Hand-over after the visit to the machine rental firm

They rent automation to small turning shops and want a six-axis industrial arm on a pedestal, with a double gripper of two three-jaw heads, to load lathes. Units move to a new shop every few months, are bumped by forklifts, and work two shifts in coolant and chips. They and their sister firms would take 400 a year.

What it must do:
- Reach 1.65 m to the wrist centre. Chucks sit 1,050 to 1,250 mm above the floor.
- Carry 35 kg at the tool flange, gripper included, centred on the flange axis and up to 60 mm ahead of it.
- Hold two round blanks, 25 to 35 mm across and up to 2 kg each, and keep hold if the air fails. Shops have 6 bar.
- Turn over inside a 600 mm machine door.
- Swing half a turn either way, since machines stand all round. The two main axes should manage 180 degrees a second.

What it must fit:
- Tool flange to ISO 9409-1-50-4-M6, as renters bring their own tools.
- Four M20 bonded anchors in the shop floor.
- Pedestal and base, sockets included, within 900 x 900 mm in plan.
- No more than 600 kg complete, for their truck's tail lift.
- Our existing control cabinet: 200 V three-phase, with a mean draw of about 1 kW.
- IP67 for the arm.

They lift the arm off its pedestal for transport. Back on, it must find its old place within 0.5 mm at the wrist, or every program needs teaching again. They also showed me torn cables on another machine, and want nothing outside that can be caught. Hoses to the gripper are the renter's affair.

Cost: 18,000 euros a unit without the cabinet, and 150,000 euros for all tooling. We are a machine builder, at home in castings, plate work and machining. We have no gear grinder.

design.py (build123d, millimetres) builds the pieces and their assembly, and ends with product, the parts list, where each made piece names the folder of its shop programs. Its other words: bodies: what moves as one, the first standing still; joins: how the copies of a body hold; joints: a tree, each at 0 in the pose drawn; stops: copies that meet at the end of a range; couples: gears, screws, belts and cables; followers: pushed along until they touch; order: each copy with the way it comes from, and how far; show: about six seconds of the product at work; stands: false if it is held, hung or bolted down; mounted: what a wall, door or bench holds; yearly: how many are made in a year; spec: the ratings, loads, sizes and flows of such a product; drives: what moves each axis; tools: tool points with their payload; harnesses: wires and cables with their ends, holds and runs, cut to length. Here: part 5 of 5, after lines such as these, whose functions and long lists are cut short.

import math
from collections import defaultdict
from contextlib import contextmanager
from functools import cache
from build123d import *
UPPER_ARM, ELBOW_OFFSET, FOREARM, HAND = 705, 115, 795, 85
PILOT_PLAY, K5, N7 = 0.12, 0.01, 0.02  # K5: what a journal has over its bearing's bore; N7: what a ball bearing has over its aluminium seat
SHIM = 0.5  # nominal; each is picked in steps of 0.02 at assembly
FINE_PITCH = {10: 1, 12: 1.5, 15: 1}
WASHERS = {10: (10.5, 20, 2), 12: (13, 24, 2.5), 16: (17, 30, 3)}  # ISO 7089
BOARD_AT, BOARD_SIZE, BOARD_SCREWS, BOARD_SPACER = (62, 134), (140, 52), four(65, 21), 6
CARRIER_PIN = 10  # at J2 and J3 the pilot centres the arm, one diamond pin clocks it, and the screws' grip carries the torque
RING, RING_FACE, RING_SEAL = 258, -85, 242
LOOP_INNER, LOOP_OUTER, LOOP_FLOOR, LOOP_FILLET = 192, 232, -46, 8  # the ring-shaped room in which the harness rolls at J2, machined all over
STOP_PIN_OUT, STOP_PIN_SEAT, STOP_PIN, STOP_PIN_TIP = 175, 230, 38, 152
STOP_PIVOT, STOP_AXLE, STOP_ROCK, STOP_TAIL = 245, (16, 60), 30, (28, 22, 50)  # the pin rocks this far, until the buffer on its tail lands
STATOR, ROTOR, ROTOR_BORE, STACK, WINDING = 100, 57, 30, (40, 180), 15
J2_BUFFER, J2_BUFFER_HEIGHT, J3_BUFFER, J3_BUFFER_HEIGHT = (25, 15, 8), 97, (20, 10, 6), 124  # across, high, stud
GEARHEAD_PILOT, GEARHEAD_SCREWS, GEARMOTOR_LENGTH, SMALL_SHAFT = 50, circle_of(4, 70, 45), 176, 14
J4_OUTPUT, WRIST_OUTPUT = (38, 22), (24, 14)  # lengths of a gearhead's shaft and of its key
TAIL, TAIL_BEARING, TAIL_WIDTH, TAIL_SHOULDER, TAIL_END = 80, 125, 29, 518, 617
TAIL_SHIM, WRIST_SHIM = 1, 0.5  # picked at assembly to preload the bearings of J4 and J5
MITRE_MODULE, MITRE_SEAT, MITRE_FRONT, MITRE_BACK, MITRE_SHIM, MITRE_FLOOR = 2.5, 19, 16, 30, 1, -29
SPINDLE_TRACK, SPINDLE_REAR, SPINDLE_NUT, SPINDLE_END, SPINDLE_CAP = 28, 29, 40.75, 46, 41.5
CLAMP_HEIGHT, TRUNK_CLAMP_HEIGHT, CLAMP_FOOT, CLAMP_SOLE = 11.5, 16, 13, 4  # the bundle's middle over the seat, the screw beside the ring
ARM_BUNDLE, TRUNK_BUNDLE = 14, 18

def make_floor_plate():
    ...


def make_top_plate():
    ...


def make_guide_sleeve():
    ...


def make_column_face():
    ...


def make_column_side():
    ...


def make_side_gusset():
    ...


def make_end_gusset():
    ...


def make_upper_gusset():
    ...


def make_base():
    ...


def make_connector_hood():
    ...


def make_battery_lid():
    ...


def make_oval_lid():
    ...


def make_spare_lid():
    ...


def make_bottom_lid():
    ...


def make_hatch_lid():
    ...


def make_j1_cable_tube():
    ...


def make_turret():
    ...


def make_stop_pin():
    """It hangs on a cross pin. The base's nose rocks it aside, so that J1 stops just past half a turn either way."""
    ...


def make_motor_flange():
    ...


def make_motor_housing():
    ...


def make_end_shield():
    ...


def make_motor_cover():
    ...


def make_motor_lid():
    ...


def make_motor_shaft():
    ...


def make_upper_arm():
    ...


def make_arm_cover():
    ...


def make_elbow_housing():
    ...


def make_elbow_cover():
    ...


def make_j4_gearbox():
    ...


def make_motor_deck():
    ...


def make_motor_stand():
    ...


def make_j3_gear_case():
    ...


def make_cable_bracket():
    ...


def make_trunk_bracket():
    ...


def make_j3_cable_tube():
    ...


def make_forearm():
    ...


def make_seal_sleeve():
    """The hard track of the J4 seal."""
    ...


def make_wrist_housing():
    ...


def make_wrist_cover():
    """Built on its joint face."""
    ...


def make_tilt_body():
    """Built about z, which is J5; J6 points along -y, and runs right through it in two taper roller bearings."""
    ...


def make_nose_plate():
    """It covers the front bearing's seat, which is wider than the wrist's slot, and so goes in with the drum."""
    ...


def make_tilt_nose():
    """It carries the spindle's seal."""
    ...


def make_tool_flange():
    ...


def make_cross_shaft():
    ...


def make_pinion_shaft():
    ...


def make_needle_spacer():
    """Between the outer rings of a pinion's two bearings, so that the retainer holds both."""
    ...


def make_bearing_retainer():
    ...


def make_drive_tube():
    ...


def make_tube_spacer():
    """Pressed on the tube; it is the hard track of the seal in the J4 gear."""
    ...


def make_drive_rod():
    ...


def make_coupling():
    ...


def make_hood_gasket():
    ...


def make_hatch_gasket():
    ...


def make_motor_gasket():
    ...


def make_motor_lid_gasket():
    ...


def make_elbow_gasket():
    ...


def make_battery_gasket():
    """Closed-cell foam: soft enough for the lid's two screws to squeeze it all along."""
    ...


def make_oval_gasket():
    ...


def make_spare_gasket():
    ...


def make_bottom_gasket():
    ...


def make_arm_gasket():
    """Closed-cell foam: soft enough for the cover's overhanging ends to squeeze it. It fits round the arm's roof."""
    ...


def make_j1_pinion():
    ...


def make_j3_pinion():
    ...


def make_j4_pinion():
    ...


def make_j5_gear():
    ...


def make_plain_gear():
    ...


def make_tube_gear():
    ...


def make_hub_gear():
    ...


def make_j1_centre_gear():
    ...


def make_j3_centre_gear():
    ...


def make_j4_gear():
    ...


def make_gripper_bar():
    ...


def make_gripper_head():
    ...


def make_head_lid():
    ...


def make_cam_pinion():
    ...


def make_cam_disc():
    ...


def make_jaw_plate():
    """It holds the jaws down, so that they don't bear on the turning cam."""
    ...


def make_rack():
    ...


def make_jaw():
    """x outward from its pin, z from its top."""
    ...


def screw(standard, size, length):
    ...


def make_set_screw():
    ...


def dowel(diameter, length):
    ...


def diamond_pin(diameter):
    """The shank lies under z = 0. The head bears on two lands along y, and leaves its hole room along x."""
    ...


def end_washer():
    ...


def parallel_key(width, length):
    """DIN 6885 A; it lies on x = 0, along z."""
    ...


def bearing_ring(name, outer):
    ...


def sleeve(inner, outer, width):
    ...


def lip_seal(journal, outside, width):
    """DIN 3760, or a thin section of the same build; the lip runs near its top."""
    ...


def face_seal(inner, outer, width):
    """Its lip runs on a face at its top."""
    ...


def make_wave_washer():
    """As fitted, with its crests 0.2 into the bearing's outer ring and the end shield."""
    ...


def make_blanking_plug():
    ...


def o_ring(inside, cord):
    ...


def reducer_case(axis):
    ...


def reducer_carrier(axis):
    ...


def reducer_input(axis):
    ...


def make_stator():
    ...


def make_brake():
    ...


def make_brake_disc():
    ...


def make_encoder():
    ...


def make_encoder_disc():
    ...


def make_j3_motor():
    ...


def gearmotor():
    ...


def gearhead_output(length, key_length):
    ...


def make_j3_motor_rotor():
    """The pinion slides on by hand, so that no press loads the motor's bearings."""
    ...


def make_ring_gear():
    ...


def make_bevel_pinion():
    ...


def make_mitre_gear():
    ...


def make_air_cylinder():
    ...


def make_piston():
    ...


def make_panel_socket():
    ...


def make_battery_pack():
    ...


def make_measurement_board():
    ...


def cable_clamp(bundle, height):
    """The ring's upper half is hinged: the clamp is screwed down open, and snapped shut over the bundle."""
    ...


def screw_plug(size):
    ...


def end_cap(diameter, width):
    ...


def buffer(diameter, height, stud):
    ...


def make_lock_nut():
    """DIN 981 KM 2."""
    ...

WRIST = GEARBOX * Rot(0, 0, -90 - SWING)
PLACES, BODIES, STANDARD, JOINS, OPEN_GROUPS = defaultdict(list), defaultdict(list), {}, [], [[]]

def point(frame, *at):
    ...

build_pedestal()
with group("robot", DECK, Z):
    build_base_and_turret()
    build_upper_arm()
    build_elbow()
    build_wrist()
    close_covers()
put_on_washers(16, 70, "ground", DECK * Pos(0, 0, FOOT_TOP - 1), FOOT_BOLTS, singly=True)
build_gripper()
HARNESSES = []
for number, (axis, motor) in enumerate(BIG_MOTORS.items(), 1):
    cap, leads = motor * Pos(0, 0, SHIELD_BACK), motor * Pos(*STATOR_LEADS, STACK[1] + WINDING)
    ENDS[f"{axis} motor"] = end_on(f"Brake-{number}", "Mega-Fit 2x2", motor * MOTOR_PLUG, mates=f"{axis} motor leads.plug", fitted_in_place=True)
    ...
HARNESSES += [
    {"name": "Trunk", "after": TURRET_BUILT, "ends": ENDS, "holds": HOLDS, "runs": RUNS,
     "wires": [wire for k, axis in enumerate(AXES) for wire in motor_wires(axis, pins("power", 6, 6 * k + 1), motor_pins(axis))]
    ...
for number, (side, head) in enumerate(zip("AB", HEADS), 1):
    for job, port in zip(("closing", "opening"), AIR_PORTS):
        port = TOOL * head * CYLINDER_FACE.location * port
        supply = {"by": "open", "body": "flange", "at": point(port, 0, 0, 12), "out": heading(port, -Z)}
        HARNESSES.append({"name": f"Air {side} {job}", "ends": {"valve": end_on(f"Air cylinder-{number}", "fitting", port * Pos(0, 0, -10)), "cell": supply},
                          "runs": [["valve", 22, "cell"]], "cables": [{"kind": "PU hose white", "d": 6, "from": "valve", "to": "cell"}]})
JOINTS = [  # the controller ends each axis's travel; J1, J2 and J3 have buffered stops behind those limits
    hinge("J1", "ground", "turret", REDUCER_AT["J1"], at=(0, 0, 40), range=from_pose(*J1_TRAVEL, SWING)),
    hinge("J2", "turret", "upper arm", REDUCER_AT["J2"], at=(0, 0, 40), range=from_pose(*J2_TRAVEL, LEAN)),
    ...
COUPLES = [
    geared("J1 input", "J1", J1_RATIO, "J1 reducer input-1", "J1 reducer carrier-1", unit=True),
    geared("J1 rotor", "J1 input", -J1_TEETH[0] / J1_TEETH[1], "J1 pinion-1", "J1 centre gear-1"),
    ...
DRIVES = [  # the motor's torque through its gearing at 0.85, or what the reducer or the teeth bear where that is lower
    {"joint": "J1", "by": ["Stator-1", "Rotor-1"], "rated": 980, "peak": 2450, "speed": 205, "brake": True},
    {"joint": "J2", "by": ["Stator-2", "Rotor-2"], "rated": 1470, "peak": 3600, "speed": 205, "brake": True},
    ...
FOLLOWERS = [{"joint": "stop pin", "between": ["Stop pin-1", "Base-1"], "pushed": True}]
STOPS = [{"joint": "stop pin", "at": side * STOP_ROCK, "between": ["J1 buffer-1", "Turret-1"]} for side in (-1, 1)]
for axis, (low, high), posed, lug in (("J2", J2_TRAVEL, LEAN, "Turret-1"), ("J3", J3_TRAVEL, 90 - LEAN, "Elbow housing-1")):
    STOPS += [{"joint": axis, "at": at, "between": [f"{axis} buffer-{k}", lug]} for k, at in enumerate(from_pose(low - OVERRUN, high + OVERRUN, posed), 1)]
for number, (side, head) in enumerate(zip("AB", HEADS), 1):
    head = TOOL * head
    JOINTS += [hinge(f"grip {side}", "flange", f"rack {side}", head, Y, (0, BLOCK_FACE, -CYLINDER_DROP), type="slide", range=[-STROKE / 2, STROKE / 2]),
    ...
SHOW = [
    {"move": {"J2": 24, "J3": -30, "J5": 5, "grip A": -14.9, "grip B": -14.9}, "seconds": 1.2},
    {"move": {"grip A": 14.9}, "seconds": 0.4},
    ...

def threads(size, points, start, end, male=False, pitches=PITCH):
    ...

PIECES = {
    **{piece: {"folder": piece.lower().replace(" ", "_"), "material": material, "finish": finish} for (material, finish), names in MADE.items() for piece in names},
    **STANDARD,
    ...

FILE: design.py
PIECES["Tool flange"]["threads"] = threads(15, [(0, 0)], SPINDLE_NUT - 1, SPINDLE_END, True, FINE_PITCH)


def copies(piece, shape):
    return [place * shape for place in PLACES[piece]]


if __name__ == "__main__":
    assembly = Compound(children=[
        *copies("Floor plate", make_floor_plate()),  # Floor plate
        *copies("Column face", make_column_face()),  # Column face
        *copies("Column side", make_column_side()),  # Column side
        *copies("End gusset", make_end_gusset()),  # End gusset
        *copies("Side gusset", make_side_gusset()),  # Side gusset
        *copies("Top plate", make_top_plate()),  # Top plate
        *copies("Upper gusset", make_upper_gusset()),  # Upper gusset
        *copies("Base", make_base()),  # Base
        *copies("Turret", make_turret()),  # Turret
        *copies("J1 centre gear", make_j1_centre_gear()),  # J1 centre gear
        *copies("Stop pin", make_stop_pin()),  # Stop pin
        *copies("J1 cable tube", make_j1_cable_tube()),  # J1 cable tube
        *copies("Motor flange", make_motor_flange()),  # Motor flange
        *copies("Motor housing", make_motor_housing()),  # Motor housing
        *copies("Motor shaft", make_motor_shaft()),  # Motor shaft
        *copies("End shield", make_end_shield()),  # End shield
        *copies("J1 pinion", make_j1_pinion()),  # J1 pinion
        *copies("Measurement board", make_measurement_board()),  # Measurement board
        *copies("Upper arm", make_upper_arm()),  # Upper arm
        *copies("J4 gearbox", make_j4_gearbox()),  # J4 gearbox
        *copies("Forearm", make_forearm()),  # Forearm
        *copies("Drive tube", make_drive_tube()),  # Drive tube

        *copies("Tube spacer", make_tube_spacer()),  # Tube spacer
        *copies("J4 gear", make_j4_gear()),  # J4 gear
        *copies("J5 gear", make_j5_gear()),  # J5 gear
        *copies("Tube gear", make_tube_gear()),  # Tube gear
        *copies("Drive rod", make_drive_rod()),  # Drive rod
        *copies("Plain gear", make_plain_gear()),  # Plain gear
        *copies("Motor deck", make_motor_deck()),  # Motor deck
        *copies("Elbow housing", make_elbow_housing()),  # Elbow housing
        *copies("J3 centre gear", make_j3_centre_gear()),  # J3 centre gear
        *copies("J3 gear case", make_j3_gear_case()),  # J3 gear case
        *copies("J3 cable tube", make_j3_cable_tube()),  # J3 cable tube
        *copies("Cable bracket", make_cable_bracket()),  # Cable bracket
        *copies("Trunk bracket", make_trunk_bracket()),  # Trunk bracket
        *copies("J3 pinion", make_j3_pinion()),  # J3 pinion
        *copies("Motor stand", make_motor_stand()),  # Motor stand
        *copies("J4 pinion", make_j4_pinion()),  # J4 pinion
        *copies("Coupling", make_coupling()),  # Coupling
        *copies("Wrist housing", make_wrist_housing()),  # Wrist housing
        *copies("Tilt body", make_tilt_body()),  # Tilt body
        *copies("Cross shaft", make_cross_shaft()),  # Cross shaft
        *copies("Wrist cover", make_wrist_cover()),  # Wrist cover
        *copies("Pinion shaft", make_pinion_shaft()),  # Pinion shaft
        *copies("Needle spacer", make_needle_spacer()),  # Needle spacer
        *copies("Bearing retainer", make_bearing_retainer()),  # Bearing retainer
        *copies("Hub gear", make_hub_gear()),  # Hub gear
        *copies("Tilt nose", make_tilt_nose()),  # Tilt nose
        *copies("Nose plate", make_nose_plate()),  # Nose plate
        *copies("Tool flange", make_tool_flange()),  # Tool flange
        *copies("Motor gasket", make_motor_gasket()),  # Motor gasket
        *copies("Motor cover", make_motor_cover()),  # Motor cover
        *copies("Motor lid gasket", make_motor_lid_gasket()),  # Motor lid gasket
        *copies("Motor lid", make_motor_lid()),  # Motor lid
        *copies("Hatch gasket", make_hatch_gasket()),  # Hatch gasket
        *copies("Hatch lid", make_hatch_lid()),  # Hatch lid
        *copies("Arm gasket", make_arm_gasket()),  # Arm gasket
        *copies("Arm cover", make_arm_cover()),  # Arm cover
        *copies("Elbow gasket", make_elbow_gasket()),  # Elbow gasket
        *copies("Elbow cover", make_elbow_cover()),  # Elbow cover
        *copies("Hood gasket", make_hood_gasket()),  # Hood gasket
        *copies("Connector hood", make_connector_hood()),  # Connector hood
        *copies("Battery gasket", make_battery_gasket()),  # Battery gasket
        *copies("Battery lid", make_battery_lid()),  # Battery lid
        *copies("Oval gasket", make_oval_gasket()),  # Oval gasket
        *copies("Oval lid", make_oval_lid()),  # Oval lid
        *copies("Spare gasket", make_spare_gasket()),  # Spare gasket
        *copies("Spare lid", make_spare_lid()),  # Spare lid
        *copies("Bottom gasket", make_bottom_gasket()),  # Bottom gasket
        *copies("Bottom lid", make_bottom_lid()),  # Bottom lid
        *copies("Gripper bar", make_gripper_bar()),  # Gripper bar
        *copies("Gripper head", make_gripper_head()),  # Gripper head
        *copies("Jaw", make_jaw()),  # Jaw
        *copies("Cam pinion", make_cam_pinion()),  # Cam pinion
        *copies("Cam disc", make_cam_disc()),  # Cam disc
        *copies("Rack", make_rack()),  # Rack
        *copies("Jaw plate", make_jaw_plate()),  # Jaw plate
        *copies("Seal sleeve", make_seal_sleeve()),  # Seal sleeve
        *copies("Guide sleeve", make_guide_sleeve()),  # Guide sleeve
        *copies("Head lid", make_head_lid()),  # Head lid
        *copies("J1 reducer case", reducer_case("J1")),  # J1 reducer case
        *copies("J1 reducer carrier", reducer_carrier("J1")),  # J1 reducer carrier
        *copies("J1 reducer input", reducer_input("J1")),  # J1 reducer input
        *copies("Oil plug", screw_plug(12)),  # Oil plug
        *copies("Trunk clamp", cable_clamp(TRUNK_BUNDLE, TRUNK_CLAMP_HEIGHT)),  # Trunk clamp
        *copies("J2 reducer case", reducer_case("J2")),  # J2 reducer case
        *copies("J2 reducer carrier", reducer_carrier("J2")),  # J2 reducer carrier
        *copies("J2 reducer input", reducer_input("J2")),  # J2 reducer input
        *copies("Cable clamp", cable_clamp(ARM_BUNDLE, CLAMP_HEIGHT)),  # Cable clamp
        *copies("Shoulder seal", face_seal(LOOP_OUTER, RING_SEAL, 7)),  # Shoulder seal
        *copies("Stator", make_stator()),  # Stator
        *copies("Rotor", sleeve(ROTOR_BORE + 0.06, ROTOR, STACK[1] - STACK[0])),  # Rotor
        *copies("Wave washer", make_wave_washer()),  # Wave washer
        *copies("Brake", make_brake()),  # Brake
        *copies("Brake disc", make_brake_disc()),  # Brake disc
        *copies("Encoder", make_encoder()),  # Encoder
        *copies("Encoder disc", make_encoder_disc()),  # Encoder disc
        *copies("Set screw", make_set_screw()),  # Set screw
        *copies("Board spacer", sleeve(3.2, 6, BOARD_SPACER)),  # Board spacer
        *copies("Tail shim", sleeve(TAIL + 0.2, 100, TAIL_SHIM)),  # Tail shim
        *copies("J3 reducer case", reducer_case("J3")),  # J3 reducer case
        *copies("J3 reducer carrier", reducer_carrier("J3")),  # J3 reducer carrier
        *copies("J3 reducer input", reducer_input("J3")),  # J3 reducer input
        *copies("J3 motor", make_j3_motor()),  # J3 motor
        *copies("J3 motor rotor", make_j3_motor_rotor()),  # J3 motor rotor
        *copies("End washer", end_washer()),  # End washer
        *copies("J4 gearmotor", gearmotor()),  # J4 gearmotor
        *copies("J4 gearmotor output", gearhead_output(*J4_OUTPUT)),  # J4 gearmotor output
        *copies("Wrist gearmotor", gearmotor()),  # Wrist gearmotor
        *copies("Wrist gearmotor output", gearhead_output(*WRIST_OUTPUT)),  # Wrist gearmotor output
        *copies("Ring gear", make_ring_gear()),  # Ring gear
        *copies("Mitre gear", make_mitre_gear()),  # Mitre gear
        *copies("Wrist shim", sleeve(37, 46.9, WRIST_SHIM)),  # Wrist shim
        *copies("End cap", end_cap(65, 5)),  # End cap
        *copies("Bevel pinion", make_bevel_pinion()),  # Bevel pinion
        *copies("Blanking plug", make_blanking_plug()),  # Blanking plug
        *copies("Power socket", make_panel_socket()),  # Power socket
        *copies("Signal socket", make_panel_socket()),  # Signal socket
        *copies("Battery pack", make_battery_pack()),  # Battery pack
        *copies("Thrust washer", sleeve(5.3, 15, 1.2)),  # Thrust washer
        *copies("Air cylinder", make_air_cylinder()),  # Air cylinder
        *copies("Piston", make_piston()),  # Piston
        *copies("Grease plug", screw_plug(10)),  # Grease plug
        *copies("Jaw pin", dowel(5 + K5, 18)),  # Jaw pin
        *copies("Lock nut", make_lock_nut()),  # Lock nut
        *copies("Spindle cap", end_cap(35, 7)),  # Spindle cap
        *copies("Mitre shim", sleeve(MITRE_SEAT + 0.2, 24.5, MITRE_SHIM)),  # Mitre shim
        *copies("J1 buffer", sleeve(STOP_TAIL[0] - 0.8, STOP_PIN, STOP_TAIL[2] - STOP_TAIL[1])),  # J1 buffer
        *copies("J2 buffer", buffer(*J2_BUFFER)),  # J2 buffer
        *copies("J3 buffer", buffer(*J3_BUFFER)),  # J3 buffer
        *copies("Shim 16x22", sleeve(16.2, 22, 1.2)),  # Shim 16x22
        *copies("Shim 17x24", sleeve(17.2, 24, SHIM)),  # Shim 17x24
        *copies("Shim 30x42", sleeve(30.2, 42, SHIM)),  # Shim 30x42
        *copies("Shim 42x52", sleeve(42, 51.8, SHIM)),  # Shim 42x52
        *copies("Washer M10", sleeve(*WASHERS[10])),  # Washer M10
        *copies("Washer M12", sleeve(*WASHERS[12])),  # Washer M12
        *copies("Washer M16", sleeve(*WASHERS[16])),  # Washer M16
        *copies("Bearing 32016 inner", bearing_ring("32016", outer=False)),  # Bearing 32016 inner
        *copies("Bearing 32016 outer", bearing_ring("32016", outer=True)),  # Bearing 32016 outer
        *copies("Bearing 6001 inner", bearing_ring("6001", outer=False)),  # Bearing 6001 inner
        *copies("Bearing 6001 outer", bearing_ring("6001", outer=True)),  # Bearing 6001 outer
        *copies("Bearing 6005 inner", bearing_ring("6005", outer=False)),  # Bearing 6005 inner
        *copies("Bearing 6005 outer", bearing_ring("6005", outer=True)),  # Bearing 6005 outer
        *copies("Bearing 6203 inner", bearing_ring("6203", outer=False)),  # Bearing 6203 inner
        *copies("Bearing 6203 outer", bearing_ring("6203", outer=True)),  # Bearing 6203 outer
        *copies("Bearing 6204 inner", bearing_ring("6204", outer=False)),  # Bearing 6204 inner
        *copies("Bearing 6204 outer", bearing_ring("6204", outer=True)),  # Bearing 6204 outer
        *copies("Bearing 6205 inner", bearing_ring("6205", outer=False)),  # Bearing 6205 inner
        *copies("Bearing 6205 outer", bearing_ring("6205", outer=True)),  # Bearing 6205 outer
        *copies("Bearing 16005 inner", bearing_ring("16005", outer=False)),  # Bearing 16005 inner
        *copies("Bearing 16005 outer", bearing_ring("16005", outer=True)),  # Bearing 16005 outer
        *copies("Bearing 6905 inner", bearing_ring("6905", outer=False)),  # Bearing 6905 inner
        *copies("Bearing 6905 outer", bearing_ring("6905", outer=True)),  # Bearing 6905 outer
        *copies("Bearing 30202 inner", bearing_ring("30202", outer=False)),  # Bearing 30202 inner
        *copies("Bearing 30202 outer", bearing_ring("30202", outer=True)),  # Bearing 30202 outer
        *copies("Bearing 32905 inner", bearing_ring("32905", outer=False)),  # Bearing 32905 inner
        *copies("Bearing 32905 outer", bearing_ring("32905", outer=True)),  # Bearing 32905 outer
        *copies("Bearing F3006 inner", bearing_ring("F3006", outer=False)),  # Bearing F3006 inner
        *copies("Bearing F3006 outer", bearing_ring("F3006", outer=True)),  # Bearing F3006 outer
        *copies("Bearing NA4904 inner", bearing_ring("NA4904", outer=False)),  # Bearing NA4904 inner
        *copies("Bearing NA4904 outer", bearing_ring("NA4904", outer=True)),  # Bearing NA4904 outer
        *copies("Button screw M4x8", screw("ISO7380", 4, 8)),  # Button screw M4x8
        *copies("Button screw M5x12", screw("ISO7380", 5, 12)),  # Button screw M5x12
        *copies("Dowel 6x16", dowel(6, 16)),  # Dowel 6x16
        *copies("Dowel 8x26", dowel(8, 26)),  # Dowel 8x26
        *copies("Diamond pin 6", diamond_pin(6)),  # Diamond pin 6
        *copies("Diamond pin 10", diamond_pin(CARRIER_PIN)),  # Diamond pin 10
        *copies("Dowel 16x60", dowel(*STOP_AXLE)),  # Dowel 16x60
        *copies("Earth screw M4x8", screw("ISO4762", 4, 8)),  # Earth screw M4x8
        *copies("Earth screw M5x10", screw("ISO4762", 5, 10)),  # Earth screw M5x10
        *copies("Key 4x10", parallel_key(4, 10)),  # Key 4x10
        *copies("Key 5x10", parallel_key(5, 10)),  # Key 5x10
        *copies("Key 5x20", parallel_key(5, 20)),  # Key 5x20
        *copies("Key 6x12", parallel_key(6, 12)),  # Key 6x12
        *copies("Key 6x25", parallel_key(6, 25)),  # Key 6x25
        *copies("Lip seal 100x112", lip_seal(100, 112, 7)),  # Lip seal 100x112
        *copies("Lip seal 100x125", lip_seal(100, 125, 12)),  # Lip seal 100x125
        *copies("Lip seal 14x20", lip_seal(SMALL_SHAFT - 2 * K5, 20, 3)),  # Lip seal 14x20
        *copies("Lip seal 25x40", lip_seal(25, 40, 7)),  # Lip seal 25x40
        *copies("Lip seal 28x35", lip_seal(28, 35, 4)),  # Lip seal 28x35
        *copies("Lip seal 30x40", lip_seal(30, 40, 7)),  # Lip seal 30x40
        *copies("Lip seal 58x72", lip_seal(58, 72, 7)),  # Lip seal 58x72
        *copies("O ring 104x3", o_ring(104, 3)),  # O ring 104x3
        *copies("O ring 145x3", o_ring(145, 3)),  # O ring 145x3
        *copies("O ring 194x3", o_ring(194, 3)),  # O ring 194x3
        *copies("O ring 78x3", o_ring(78, 3)),  # O ring 78x3
        *copies("O ring 95x3", o_ring(95, 3)),  # O ring 95x3
        *copies("Screw M10x35", screw("ISO4762", 10, 35)),  # Screw M10x35
        *copies("Screw M12x40", screw("ISO4762", 12, 40)),  # Screw M12x40
        *copies("Screw M12x45", screw("ISO4762", 12, 45)),  # Screw M12x45
        *copies("Screw M16x70", screw("ISO4762", 16, 70)),  # Screw M16x70
        *copies("Screw M3x16", screw("ISO4762", 3, 16)),  # Screw M3x16
        *copies("Screw M3x8", screw("ISO4762", 3, 8)),  # Screw M3x8
        *copies("Screw M4x10", screw("ISO4762", 4, 10)),  # Screw M4x10
        *copies("Screw M4x12", screw("ISO4762", 4, 12)),  # Screw M4x12
        *copies("Screw M4x16", screw("ISO4762", 4, 16)),  # Screw M4x16
        *copies("Screw M4x35", screw("ISO4762", 4, 35)),  # Screw M4x35
        *copies("Screw M4x40", screw("ISO4762", 4, 40)),  # Screw M4x40
        *copies("Screw M4x50", screw("ISO4762", 4, 50)),  # Screw M4x50
        *copies("Screw M5x10", screw("ISO4762", 5, 10)),  # Screw M5x10
        *copies("Screw M5x100", screw("ISO4762", 5, 100)),  # Screw M5x100
        *copies("Screw M5x16", screw("ISO4762", 5, 16)),  # Screw M5x16
        *copies("Screw M5x20", screw("ISO4762", 5, 20)),  # Screw M5x20
        *copies("Screw M5x25", screw("ISO4762", 5, 25)),  # Screw M5x25
        *copies("Screw M5x35", screw("ISO4762", 5, 35)),  # Screw M5x35
        *copies("Screw M5x50", screw("ISO4762", 5, 50)),  # Screw M5x50
        *copies("Screw M5x60", screw("ISO4762", 5, 60)),  # Screw M5x60
        *copies("Screw M6x20", screw("ISO4762", 6, 20)),  # Screw M6x20
        *copies("Screw M6x25", screw("ISO4762", 6, 25)),  # Screw M6x25
        *copies("Screw M6x90", screw("ISO4762", 6, 90)),  # Screw M6x90
        *copies("Screw M8x20", screw("ISO4762", 8, 20)),  # Screw M8x20
        *copies("Screw M8x25", screw("ISO4762", 8, 25)),  # Screw M8x25
        *copies("Screw M8x35", screw("ISO4762", 8, 35)),  # Screw M8x35
        *copies("Screw M8x40", screw("ISO4762", 8, 40)),  # Screw M8x40
        *copies("Sunk screw M3x10", screw("ISO10642", 3, 10)),  # Sunk screw M3x10
        *copies("Sunk screw M3x16", screw("ISO10642", 3, 16)),  # Sunk screw M3x16
        *copies("Sunk screw M4x10", screw("ISO10642", 4, 10)),  # Sunk screw M4x10
        *copies("Sunk screw M6x16", screw("ISO10642", 6, 16)),  # Sunk screw M6x16
    ])

product = {
    "name": "Six-axis industrial arm on a pedestal, with a double gripper",
    "yearly": 400,
    "pieces": PIECES,
    "bodies": dict(BODIES),
    "joins": JOINS,
    "joints": JOINTS,
    "couples": COUPLES,
    "followers": FOLLOWERS,
    "stops": STOPS,
    "drives": DRIVES,
    "tools": [{"on": "Tool flange-1", "at": point(WRIST, 0, 0, -HAND), "payload_kg": 35}],
    "harnesses": HARNESSES,
    "order": OPEN_GROUPS[0],
    "show": SHOW,
    "stands": False,
    "mounted": ["Floor plate-1"],  # levelled on shims, grouted, and bolted down at its four corners
    "spec": {"grams": 545_000, "volts": 200, "watts": 1000, "ip": 67},
}
